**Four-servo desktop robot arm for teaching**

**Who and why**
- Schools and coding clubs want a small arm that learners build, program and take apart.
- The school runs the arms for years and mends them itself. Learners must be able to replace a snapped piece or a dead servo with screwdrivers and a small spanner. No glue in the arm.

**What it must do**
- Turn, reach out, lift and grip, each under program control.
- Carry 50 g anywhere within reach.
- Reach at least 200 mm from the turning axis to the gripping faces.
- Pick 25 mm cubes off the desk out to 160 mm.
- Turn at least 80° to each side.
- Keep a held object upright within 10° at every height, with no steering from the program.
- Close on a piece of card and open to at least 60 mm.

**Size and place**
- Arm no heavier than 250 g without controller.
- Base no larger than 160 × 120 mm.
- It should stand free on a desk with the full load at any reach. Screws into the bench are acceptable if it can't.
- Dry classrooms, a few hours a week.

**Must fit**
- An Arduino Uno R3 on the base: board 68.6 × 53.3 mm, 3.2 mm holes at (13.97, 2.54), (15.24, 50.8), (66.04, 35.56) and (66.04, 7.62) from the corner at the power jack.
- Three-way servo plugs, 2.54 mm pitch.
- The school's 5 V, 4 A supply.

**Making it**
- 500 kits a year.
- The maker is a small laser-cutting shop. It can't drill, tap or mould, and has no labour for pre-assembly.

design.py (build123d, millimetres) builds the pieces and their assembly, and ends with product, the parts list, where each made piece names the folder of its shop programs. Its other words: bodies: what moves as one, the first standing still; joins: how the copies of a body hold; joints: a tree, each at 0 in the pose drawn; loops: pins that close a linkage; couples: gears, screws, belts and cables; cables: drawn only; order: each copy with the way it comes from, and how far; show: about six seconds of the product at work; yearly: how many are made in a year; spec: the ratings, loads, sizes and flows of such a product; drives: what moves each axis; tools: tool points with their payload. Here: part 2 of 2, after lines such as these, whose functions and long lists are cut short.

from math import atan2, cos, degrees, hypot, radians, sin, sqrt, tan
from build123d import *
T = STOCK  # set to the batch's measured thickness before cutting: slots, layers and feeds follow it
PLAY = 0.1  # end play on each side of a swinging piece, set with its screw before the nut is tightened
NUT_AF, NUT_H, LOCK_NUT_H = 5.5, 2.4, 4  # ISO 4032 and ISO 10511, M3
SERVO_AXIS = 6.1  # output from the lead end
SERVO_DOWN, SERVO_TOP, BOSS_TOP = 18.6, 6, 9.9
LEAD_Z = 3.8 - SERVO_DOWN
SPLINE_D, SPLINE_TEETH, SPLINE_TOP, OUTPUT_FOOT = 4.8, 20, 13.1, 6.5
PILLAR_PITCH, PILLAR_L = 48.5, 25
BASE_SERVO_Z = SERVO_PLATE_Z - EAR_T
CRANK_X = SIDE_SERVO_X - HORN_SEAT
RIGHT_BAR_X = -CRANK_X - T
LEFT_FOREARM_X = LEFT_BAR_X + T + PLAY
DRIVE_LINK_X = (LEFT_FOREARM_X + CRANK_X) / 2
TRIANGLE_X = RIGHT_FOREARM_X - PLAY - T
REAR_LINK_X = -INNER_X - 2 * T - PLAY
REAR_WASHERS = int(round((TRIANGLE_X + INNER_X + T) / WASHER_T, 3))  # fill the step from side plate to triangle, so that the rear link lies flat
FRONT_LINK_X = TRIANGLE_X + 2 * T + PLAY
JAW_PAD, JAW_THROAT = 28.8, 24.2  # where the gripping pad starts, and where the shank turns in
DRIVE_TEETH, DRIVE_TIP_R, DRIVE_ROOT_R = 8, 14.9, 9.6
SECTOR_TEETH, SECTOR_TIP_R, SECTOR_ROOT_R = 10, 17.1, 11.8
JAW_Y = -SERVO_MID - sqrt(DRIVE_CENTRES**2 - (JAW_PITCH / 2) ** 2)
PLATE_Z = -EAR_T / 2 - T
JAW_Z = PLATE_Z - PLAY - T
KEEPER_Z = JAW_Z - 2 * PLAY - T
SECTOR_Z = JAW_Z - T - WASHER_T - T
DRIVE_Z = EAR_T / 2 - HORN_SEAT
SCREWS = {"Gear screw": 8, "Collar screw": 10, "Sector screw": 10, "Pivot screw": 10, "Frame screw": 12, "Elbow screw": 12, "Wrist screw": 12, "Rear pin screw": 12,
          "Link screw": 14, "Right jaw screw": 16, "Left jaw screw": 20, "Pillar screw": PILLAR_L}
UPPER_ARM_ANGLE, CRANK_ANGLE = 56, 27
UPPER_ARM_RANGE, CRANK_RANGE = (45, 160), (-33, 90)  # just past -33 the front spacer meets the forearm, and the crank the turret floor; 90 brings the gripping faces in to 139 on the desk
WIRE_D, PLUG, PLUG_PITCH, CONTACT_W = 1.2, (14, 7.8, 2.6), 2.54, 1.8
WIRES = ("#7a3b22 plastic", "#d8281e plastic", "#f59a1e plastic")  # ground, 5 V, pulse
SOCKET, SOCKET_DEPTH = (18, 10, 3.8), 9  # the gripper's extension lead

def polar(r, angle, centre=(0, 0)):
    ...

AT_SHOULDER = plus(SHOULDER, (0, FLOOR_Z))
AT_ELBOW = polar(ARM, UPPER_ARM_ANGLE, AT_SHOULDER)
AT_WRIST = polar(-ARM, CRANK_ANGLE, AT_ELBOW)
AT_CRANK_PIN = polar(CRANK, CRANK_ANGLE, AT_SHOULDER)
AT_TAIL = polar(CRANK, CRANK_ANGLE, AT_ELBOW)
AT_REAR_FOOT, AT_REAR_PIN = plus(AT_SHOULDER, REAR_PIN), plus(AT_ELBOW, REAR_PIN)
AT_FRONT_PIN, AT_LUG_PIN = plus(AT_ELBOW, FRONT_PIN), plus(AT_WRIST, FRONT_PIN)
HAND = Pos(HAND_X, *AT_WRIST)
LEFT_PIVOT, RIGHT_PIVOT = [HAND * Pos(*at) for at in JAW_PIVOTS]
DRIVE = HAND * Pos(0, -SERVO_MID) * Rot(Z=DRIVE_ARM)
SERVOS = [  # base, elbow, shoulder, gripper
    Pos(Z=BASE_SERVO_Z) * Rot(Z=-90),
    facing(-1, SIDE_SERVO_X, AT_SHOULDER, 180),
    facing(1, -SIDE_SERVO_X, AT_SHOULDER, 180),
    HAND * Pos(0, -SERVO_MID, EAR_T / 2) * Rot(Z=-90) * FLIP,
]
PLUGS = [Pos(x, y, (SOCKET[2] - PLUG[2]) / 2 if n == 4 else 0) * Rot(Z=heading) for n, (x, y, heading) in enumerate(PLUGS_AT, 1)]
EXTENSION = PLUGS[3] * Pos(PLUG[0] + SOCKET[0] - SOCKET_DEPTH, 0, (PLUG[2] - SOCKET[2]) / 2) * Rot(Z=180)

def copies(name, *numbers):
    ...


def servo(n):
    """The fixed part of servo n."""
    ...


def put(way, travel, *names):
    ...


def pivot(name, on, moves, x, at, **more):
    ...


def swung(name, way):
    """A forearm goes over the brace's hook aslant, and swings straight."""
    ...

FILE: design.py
def machine_screw(name):
    """One M3 x 0.5 thread from head to tip, listed as forming (negative) where it lies in the sheet and as plain where it carries a nut."""
    length = SCREWS[name]
    start, end = FORMED.get(name, (0, length))
    return {"bought": f"pan head machine screw with cross recess, M3 x {length}", "material": "steel", "finish": "zinc steel", "grams": round(0.4 + 0.045 * length, 2),
            "threads": [{"male": True, "d": 3, "pitch": pitch, "from": [0, 0, -a], "to": [0, 0, -b]} for pitch, a, b in ((0.5, 0, start), (-0.5, start, end), (0.5, end, length)) if b > a]}


def lead(n, **route):
    """The three wires of flat lead n: from its servo, or the extension's socket, through points on each body of the route, into its plug on the table."""
    start, first_pitch = (SERVOS[n - 1] * Pos(SERVO_AXIS, 0, LEAD_Z), WIRE_D) if n <= len(SERVOS) else (EXTENSION * Pos(Z=SOCKET[2] / 2) * Rot(Y=180), PLUG_PITCH)
    outlet, plug = Plane(start), Plane(PLUGS[n - 1] * Pos(Z=PLUG[2] / 2))
    points = [outlet.origin, *(Vector(p) for stretch in route.values() for p in stretch), plug.origin]
    ways = [outlet.x_dir, *(((c - b).normalized() + (b - a).normalized()).normalized() for a, b, c in zip(points, points[1:], points[2:])), plug.x_dir]
    sides = [-plug.y_dir]  # toward the brown wire, which lies in the same way of every plug
    for way in reversed(ways[1:-1]):
        level = Vector(-way.Y, way.X, 0).normalized()
        sides.insert(0, level if level.dot(sides[0]) >= 0 else -level)
    if sides[0].dot(outlet.y_dir) < -0.5:  # the lead makes half a twist as it leaves its servo
        sides[0] = ways[1].cross(sides[0])
    sides.insert(0, outlet.y_dir)
    pitches = [first_pitch] + [WIRE_D] * (len(points) - 2) + [PLUG_PITCH]
    bodies = [next(iter(route)), *(body for body, stretch in route.items() for _ in stretch), "base"]
    return [{"d": WIRE_D, "finish": finish, "through": [[on, list(point + side * pitch * k), list(way)] for on, point, way, side, pitch in zip(bodies, points, ways, sides, pitches)]}
            for k, finish in zip((1, 0, -1), WIRES)]


LEFT, RIGHT, REAR, FRONT, ABOVE, BELOW = [1, 0, 0], [-1, 0, 0], [0, 1, 0], [0, -1, 0], [0, 0, 1], [0, 0, -1]
ACROSS_UPPER_ARM = [0, *polar(1, UPPER_ARM_ANGLE + 90)]
SERVO = "hobby servo micro 13 g MG90S, metal gears, 4.8 V, 0.18 N m, 0.8 A, with lead"
CONNECTOR = "JR servo connector plug, 3 ways, 2.54 pitch, 5 V 3 A"
EXTENSION_LEAD = "JR servo extension lead 200 mm, socket end, 3 ways, 2.54 pitch, 5 V 3 A"
STALL, SPEED = 0.18, 600  # N m, and degrees a second without load, at 4.8 V; at half of stall a servo turns half as fast
JAW_RATIO = DRIVE_TEETH / SECTOR_TEETH
JAW_SHUT, JAW_OPEN = -5, 55  # the tips meet at -1.5; the rest takes up the backlash of both meshes and the pivots' play, so that thin work is gripped
CUT = ["Base plate", "Servo plate", "Base collar", "Turret floor", "Central support", "Front strut", "Rear strut", "Left side plate", "Right side plate", "Side collar",
       "Left bar", "Right bar", "Web", "Crank", "Long link", "Left forearm", "Right forearm", "Brace", "Triangle", "Spacer", "Gripper collar", "Gripper plate",
       "Short lug", "Tall lug", "Left jaw", "Right jaw", "Jaw keeper", "Sector gear", "Drive gear", "Gear layer"]
FORMED = {"Pillar screw": (T + 2 * NUT_H, PILLAR_L), "Pivot screw": (0, 2 * T + 2 * PLAY), "Rear pin screw": (0, TRIANGLE_X + T + PLAY - REAR_LINK_X), "Link screw": (0, 3 * T + 2 * PLAY),
          "Left jaw screw": (0, PLATE_Z + T + PLAY - SECTOR_Z), "Right jaw screw": (0, PLATE_Z + T - KEEPER_Z)}  # from the head, on the screws that also carry a nut
PIN_WASHERS, SECTOR_WASHER = copies("Washer", *range(1, REAR_WASHERS + 1)), f"Washer-{REAR_WASHERS + 1}"

product = {
    "name": "Acrylic 4-DOF servo robot arm",
    "yearly": 500,
    "pieces": {
        **{name: {"folder": name.lower().replace(" ", "_"), "material": "acrylic", "finish": "#0a35dc plastic"} for name in CUT},
        "Servo case": {"bought": SERVO, "material": "PC", "finish": "#45423f plastic", "grams": 12},
        "Servo output": {"bought": SERVO, "material": "brass", "finish": "brass", "grams": 0.7,
                         "threads": [{"male": False, "d": 2, "pitch": 0.4, "from": [0, 0, SPLINE_TOP], "to": [0, 0, SPLINE_TOP - 5.5]}]},
        "Servo cover screw": {"bought": SERVO, "material": "steel", "finish": "zinc steel", "grams": 0.18},
        **{f"{kind} horn": {"bought": f"micro servo horn, {kind.lower()} arm, 20-tooth spline 4.8", "material": "acetal (POM)", "finish": "black plastic", "grams": grams}
           for kind, grams in (("Cross", 0.6), ("Double", 0.5), ("Single", 0.35))},
        "Horn screw": {"bought": "ISO7045 M2x5"},
        "Pointed screw": {"bought": "TAPPING 2x8"},
        "Frame screw": {"bought": f"ISO7045 M3x{SCREWS['Frame screw']}"},
        **{name: machine_screw(name) for name in SCREWS if name != "Frame screw"},
        "Nut": {"bought": "ISO4032 M3"},
        "Lock nut": {"bought": "ISO10511 M3"},
        "Washer": {"bought": "ISO7089 M3"},
        "Foot": {"bought": "FOOT 10x3"},
        "Plug": {"bought": CONNECTOR, "material": "PA6", "finish": "black plastic", "grams": 0.2},
        "Plug contact": {"bought": CONNECTOR, "material": "phosphor bronze", "finish": "zinc steel", "grams": 0.08},
        "Socket": {"bought": EXTENSION_LEAD, "material": "PA6", "finish": "black plastic", "grams": 0.4},
        "Socket pin": {"bought": EXTENSION_LEAD, "material": "brass", "finish": "zinc steel", "grams": 0.08},
    },
    "bodies": {
        "base": ["Base plate-1"],
        "turret": ["Turret floor-1", "Servo output-1", "Cross horn-1", "Horn screw-1", *copies("Pointed screw", 1, 2), "Central support-1", "Front strut-1", "Rear strut-1",
                   "Left side plate-1", "Right side plate-1", *servo(2), *servo(3), *copies("Side collar", 1, 2), *copies("Collar screw", 3, 4, 5, 6), "Pivot screw-5",
                   *copies("Frame screw", 1, 2, 3, 4), *copies("Nut", 5, 6, 7, 8), "Lock nut-5"],
        "upper arm": ["Right bar-1", "Left bar-1", "Web-1", "Servo output-3", "Double horn-2", "Horn screw-3", *copies("Pointed screw", 5, 6), *copies("Frame screw", 5, 6), "Elbow screw-1",
                      *copies("Nut", 9, 10), *copies("Pivot screw", 1, 4), *copies("Lock nut", 1, 4)],
        "crank": ["Crank-1", "Servo output-2", "Double horn-1", "Horn screw-2", *copies("Pointed screw", 3, 4), "Pivot screw-2", "Lock nut-2"],
        "drive link": ["Long link-1"],
        "forearm": ["Left forearm-1", "Right forearm-1", "Brace-1", "Pivot screw-3", "Lock nut-3"],
        "rear link": ["Long link-2"],
        "triangle": ["Triangle-1", *PIN_WASHERS, "Spacer-1", "Rear pin screw-1", "Link screw-1", *copies("Lock nut", 6, 7)],
        "front link": ["Long link-3"],
        "hand": ["Gripper plate-1", "Gripper collar-1", "Short lug-1", "Tall lug-1", *servo(4), *copies("Collar screw", 7, 8, 9, 10), *copies("Wrist screw", 1, 2),
                 "Link screw-2", "Spacer-2", "Jaw keeper-1", "Left jaw screw-1", "Right jaw screw-1", *copies("Lock nut", 8, 9, 10)],
        "drive gear": ["Drive gear-1", "Gear layer-1", "Servo output-4", "Single horn-1", "Horn screw-4", "Pointed screw-7", *copies("Gear screw", 1, 2)],
        "left jaw": ["Left jaw-1", "Sector gear-1", "Spacer-3", SECTOR_WASHER, "Sector screw-1"],
        "right jaw": ["Right jaw-1"],
    },
    "joins": [[foot, "Base plate-1", "glue"] for foot in copies("Foot", 1, 2, 3, 4)],
    # No axis has a stop outside its servo. The controller also keeps the upper arm 25 to 155 degrees ahead of the crank, clear of the parallelogram's dead points,
    # the drive link off the rear strut and the gripper off the table; each range is listed on its own
    "joints": [
        {"name": "base", "type": "hinge", "on": "base", "moves": "turret", "at": [0, 0, BASE_SERVO_Z + BOSS_TOP], "axis": ABOVE, "range": [-90, 90]},
        pivot("shoulder", "turret", "upper arm", RIGHT_BAR_X, AT_SHOULDER, range=[a - UPPER_ARM_ANGLE for a in UPPER_ARM_RANGE], after={"elbow": 15 - CRANK_ANGLE}),
        pivot("elbow", "turret", "crank", CRANK_X + T, AT_SHOULDER, range=[a - CRANK_ANGLE for a in CRANK_RANGE], after={"shoulder": 120 - UPPER_ARM_ANGLE}),
        pivot("forearm pivot", "upper arm", "forearm", LEFT_FOREARM_X, AT_ELBOW),
        pivot("crank pin", "crank", "drive link", CRANK_X, AT_CRANK_PIN),
        pivot("triangle pivot", "upper arm", "triangle", TRIANGLE_X + T, AT_ELBOW),
        pivot("rear link foot", "turret", "rear link", REAR_LINK_X + T, AT_REAR_FOOT),
        pivot("front link pin", "triangle", "front link", FRONT_LINK_X, AT_FRONT_PIN),
        pivot("wrist", "forearm", "hand", LEFT_FOREARM_X, AT_WRIST),
        {"name": "gripper", "type": "hinge", "on": "hand", "moves": "drive gear", "at": list((DRIVE * Pos(Z=DRIVE_Z + T)).position), "axis": BELOW, "range": [JAW_SHUT / JAW_RATIO, JAW_OPEN / JAW_RATIO]},
        {"name": "left jaw", "type": "hinge", "on": "hand", "moves": "left jaw", "at": list((LEFT_PIVOT * Pos(Z=PLATE_Z)).position), "axis": ABOVE},
        {"name": "right jaw", "type": "hinge", "on": "hand", "moves": "right jaw", "at": list((RIGHT_PIVOT * Pos(Z=PLATE_Z)).position), "axis": ABOVE},
    ],
    "loops": [
        {"between": ["drive link", "forearm"], "at": [DRIVE_LINK_X, *AT_TAIL], "axis": LEFT},
        {"between": ["rear link", "triangle"], "at": [REAR_LINK_X + T, *AT_REAR_PIN], "axis": LEFT},
        {"between": ["front link", "hand"], "at": [FRONT_LINK_X + T, *AT_LUG_PIN], "axis": LEFT},
    ],
    "couples": [
        {"follows": "left jaw", "drive": "gripper", "ratio": JAW_RATIO, "between": ["Sector gear-1", "Gear layer-1"]},
        {"follows": "right jaw", "drive": "left jaw", "ratio": -1, "between": ["Right jaw-1", "Left jaw-1"]},
    ],
    # Weight and payload ask just under 0.09 N m of the shoulder and 0.074 of the elbow; each jaw presses with 2 N rated and 3.9 N at stall
    "drives": [{"joint": joint, "by": [f"Servo case-{n}", f"Servo output-{n}"], "rated": STALL / 2, "peak": STALL, "speed": SPEED, "brake": False}
               for n, joint in enumerate(("base", "elbow", "shoulder", "gripper"), 1)],
    # Standing free, the bare kit carries 50 g to 130 from the base axis, and to the table at 175 along its diagonals; further out it tips, as such arms do.
    # For 50 g over the whole reach the user screws it down through its two bench holes, where 1.5 N holds it
    "tools": [{"on": "Gripper plate-1", "at": list((HAND * Pos(0, JAW_Y - JAW_PAD, JAW_Z + T / 2)).position), "payload_kg": 0.05}],
    # Supply: one rail, 5 V, 3.2 A with all servos stalled, from the user's controller and mains adapter, which are not part of the kit; switching that rail off is the stop.
    # Each servo holds its own H-bridge and potentiometer, draws 0.8 A at stall and has one lead of 26 AWG: brown ground, red 5 V, orange 50 Hz pulse.
    # Every plug has orange on the left, red in the middle and brown on the right, seen from its wires with the latch windows up.
    # Plug-1 base, Plug-2 elbow, Plug-3 shoulder. The gripper's Plug-4 sits in the socket of a 200 extension, whose Plug-5 goes to the controller.
    # The servos' leads are 250 long. All are tied nowhere, and draw their slack from the loops on the table: the gripper's has 450, and needs 380 at full stretch.
    # Its plug also passes the windows of brace and web, for those who thread it along the arm.
    "cables": [
        *lead(1, base=[(2, -13, 6), (9, -21, 2.6), (13, -33, 2.1), (16, -48, 0.8), (21, -66, 0.8), (15, -86, 0.8), (-8, -103, 0.8), (-36, -108, 0.8), (-60, -94, 0.8), (-74, -77, 0.8)]),
        *lead(2, turret=[(40, -28, 56), (35, -34, 43)],
              base=[(30, -46, 9), (29.5, -46, 3), (27, -39, 0.8), (18, -28, 0.8), (8, -17, 0.8), (-8, -15, 0.8), (-21, -17, 0.8), (-36, -12, 0.8), (-48, 2, 0.8), (-58, 20, 0.8), (-76, 31, 0.8)]),
        *lead(3, turret=[(-46, -30, 55), (-55, -36, 38)],
              base=[(-70, -55, 3), (-63, -66, 0.8), (-53, -71, 0.8), (-42, -67, 0.8), (-30, -64, 0.8), (-20, -59, 0.8), (-19, -50, 0.8), (-28, -47, 0.8), (-40, -52, 0.8), (-51, -55, 0.8),
                    (-62, -55, 0.8), (-74, -50, 0.8)]),
        *lead(4, hand=[(-1, -62, 104), (10, -71, 100)], turret=[(33, -64, 76), (40, -40, 42)],
              base=[(38, -12, 15), (30, -5, 7), (21, 4, 4.5), (13, 17, 1), (5, 24, 0.8), (-2, 17, 0.8), (-3, 2, 0.8), (-8, -8, 0.8), (-17, -9, 1.4)]),
        *lead(5, base=[(-8, 32, 0.8), (-4, 52, 0.8), (5, 64, 0.8), (15, 58, 0.8), (18, 40, 0.8), (18.5, 24, 0.8), (21, 10, 0.8), (21, -1, 1), (17, -11, 3.5), (8, -20, 5.6),
                       (2, -30, 3), (-2, -39, 0.8), (-11, -54, 0.8)]),
    ],
    "order": [
        {"put": ["Base plate-1"]},
        put(BELOW, 10, *copies("Foot", 1, 2, 3, 4)),
        {"group": "extension", "steps": [
            {"put": ["Socket-1", *copies("Socket pin", 1, 2, 3)]},
            put(list(Plane(EXTENSION).x_dir), 15, "Plug-4", *copies("Plug contact", 10, 11, 12))]},
        put(ABOVE, 15, "@extension"),
        put(ABOVE, 30, *copies("Nut", 1, 2, 3, 4)),
        {"group": "base servo", "steps": [
            {"put": ["Servo plate-1"]},
            put(BELOW, 20, *servo(1), "Servo output-1"),
            put(BELOW, 25, "Base collar-1"),
            put(BELOW, 15, *copies("Collar screw", 1, 2))]},
        # The servo plate lies on the two struts, stood on edge, while the pillar screws go up through their nuts and into it; then the nuts are tightened
        put(ABOVE, 30, "@base servo"),
        put(BELOW, 30, *copies("Pillar screw", 1, 2, 3, 4)),
        {"group": "floor", "steps": [
            {"put": ["Turret floor-1"]},
            put(ABOVE, 10, "Cross horn-1"),
            put(BELOW, 12, *copies("Pointed screw", 1, 2))]},
        put(ABOVE, 10, "@floor"),
        put(ABOVE, 10, "Horn screw-1"),
        {"group": "support", "steps": [
            {"put": ["Central support-1"]},
            put(LEFT, 10, "Left bar-1"),
            put(RIGHT, 15, "Pivot screw-1"),
            put(LEFT, 10, "Lock nut-1"),
            put(RIGHT, 10, "Web-1"),
            put(ACROSS_UPPER_ARM, 10, "Nut-9"),
            put(LEFT, 15, "Frame screw-5")]},
        put(ABOVE, 15, "@support"),
        put(FRONT, 10, "Front strut-1"),
        put(REAR, 10, "Rear strut-1"),
        {"group": "left side", "steps": [
            {"put": ["Left side plate-1"]},
            put(LEFT, 20, *servo(2), "Servo output-2"),
            put(LEFT, 25, "Side collar-1"),
            put(LEFT, 15, *copies("Collar screw", 3, 4)),
            {"group": "crank", "steps": [
                {"put": ["Crank-1"]},
                put(RIGHT, 10, "Double horn-1"),
                put(LEFT, 12, *copies("Pointed screw", 3, 4)),
                put(RIGHT, 10, "Long link-1"),
                put(RIGHT, 15, "Pivot screw-2"),
                put(LEFT, 10, "Lock nut-2")]},
            put(RIGHT, 10, "@crank"),
            put(RIGHT, 10, "Horn screw-2")]},
        put(LEFT, 25, "@left side"),
        put(FRONT, 10, "Nut-5"),
        put(REAR, 10, "Nut-6"),
        put(LEFT, 15, *copies("Frame screw", 1, 2)),
        {"group": "right side", "steps": [
            {"put": ["Right side plate-1"]},
            put(RIGHT, 20, *servo(3), "Servo output-3"),
            put(RIGHT, 25, "Side collar-2"),
            put(RIGHT, 15, *copies("Collar screw", 5, 6)),
            {"group": "right bar", "steps": [
                {"put": ["Right bar-1"]},
                put(LEFT, 10, "Double horn-2"),
                put(RIGHT, 12, *copies("Pointed screw", 5, 6))]},
            put(LEFT, 10, "@right bar"),
            put(LEFT, 10, "Horn screw-3")]},
        {"put": ["@right side"], "path": [[-T - PLAY, 0, 0], [0, 0, 8], [-25, 0, 0]]},
        put(FRONT, 10, "Nut-7"),
        put(REAR, 10, "Nut-8"),
        put(RIGHT, 15, *copies("Frame screw", 3, 4)),
        put(ACROSS_UPPER_ARM, 10, "Nut-10"),
        put(RIGHT, 15, "Frame screw-6"),
        {"group": "forearm", "steps": [
            {"put": ["Brace-1"]},
            swung("Left forearm-1", 1),
            swung("Right forearm-1", -1)]},
        put(ACROSS_UPPER_ARM, 40, "@forearm"),
        put(LEFT, 15, "Pivot screw-4"),
        put(RIGHT, 6, "Lock nut-4"),
        put(LEFT, 15, "Pivot screw-3"),
        put(RIGHT, 10, "Lock nut-3"),
        {"group": "triangle", "steps": [
            {"put": ["Triangle-1"]},
            put(LEFT, 10, "Spacer-1"),
            put(LEFT, 10, "Long link-3"),
            put(LEFT, 18, "Link screw-1"),
            put(RIGHT, 10, "Lock nut-7"),
            *[put(RIGHT, 10, name) for name in PIN_WASHERS],
            put(RIGHT, 10, "Long link-2"),
            put(RIGHT, 15, "Rear pin screw-1"),
            put(LEFT, 10, "Lock nut-6")]},
        put(RIGHT, 25, "@triangle"),
        put(RIGHT, 15, "Elbow screw-1"),
        put(RIGHT, 15, "Pivot screw-5"),
        put(LEFT, 6, "Lock nut-5"),
        {"group": "gripper", "steps": [
            {"put": ["Gripper plate-1"]},
            put(ABOVE, 10, "Short lug-1"),
            put(ABOVE, 20, *servo(4), "Servo output-4"),
            put(ABOVE, 25, "Gripper collar-1"),
            put(ABOVE, 25, *copies("Collar screw", 7, 8, 9, 10)),
            put(BELOW, 10, "Right jaw-1"),
            put(BELOW, 10, "Left jaw-1"),
            put(BELOW, 10, "Jaw keeper-1"),  # on a 0.3 feeler, which sets the jaws' end play while the screws enter the plate
            put(BELOW, 20, "Right jaw screw-1"),
            put(BELOW, 10, "Spacer-3"),
            put(BELOW, 10, SECTOR_WASHER),
            put(BELOW, 10, "Sector gear-1"),
            put(BELOW, 25, "Left jaw screw-1"),
            put(BELOW, 15, "Sector screw-1"),
            put(ABOVE, 10, *copies("Lock nut", 9, 10)),
            {"group": "drive gear", "steps": [
                {"put": ["Drive gear-1"]},
                put(BELOW, 10, "Single horn-1"),
                put(ABOVE, 12, "Pointed screw-7"),
                put(BELOW, 10, "Gear layer-1"),
                put(BELOW, 10, *copies("Gear screw", 1, 2))]},
            put(BELOW, 15, "@drive gear"),
            put(BELOW, 10, "Horn screw-4"),
            put(ABOVE, 25, "Tall lug-1")]},
        put(FRONT, 50, "@gripper"),
        put(LEFT, 15, "Wrist screw-1"),
        put(RIGHT, 15, "Wrist screw-2"),
        put(ABOVE, 15, "Spacer-2"),
        put(LEFT, 18, "Link screw-2"),
        put(RIGHT, 10, "Lock nut-8"),
        *[put(ABOVE if n == 2 else FRONT, 60, f"Plug-{n}", *copies("Plug contact", *range(3 * n - 2, 3 * n + 1))) for n in (3, 1, 2, 5)],
    ],
    "show": [
        {"move": {"base": -41, "shoulder": 55, "elbow": 0, "gripper": 62}, "seconds": 1},
        {"move": {"shoulder": 93, "elbow": 41}, "seconds": 0.7},
        {"move": {"gripper": 15}, "seconds": 0.4},
        {"move": {"shoulder": 6, "elbow": -27}, "seconds": 1.3},
        {"move": {"base": 48}, "seconds": 0.9},
        {"move": {"shoulder": 93, "elbow": 41}, "seconds": 1.3},
        {"move": {"gripper": 62}, "seconds": 0.4},
        {"move": {"base": 0, "shoulder": 0, "elbow": 0, "gripper": 0}, "seconds": 1},
    ],
    "spec": {"grams": 220, "volts": 5},
}
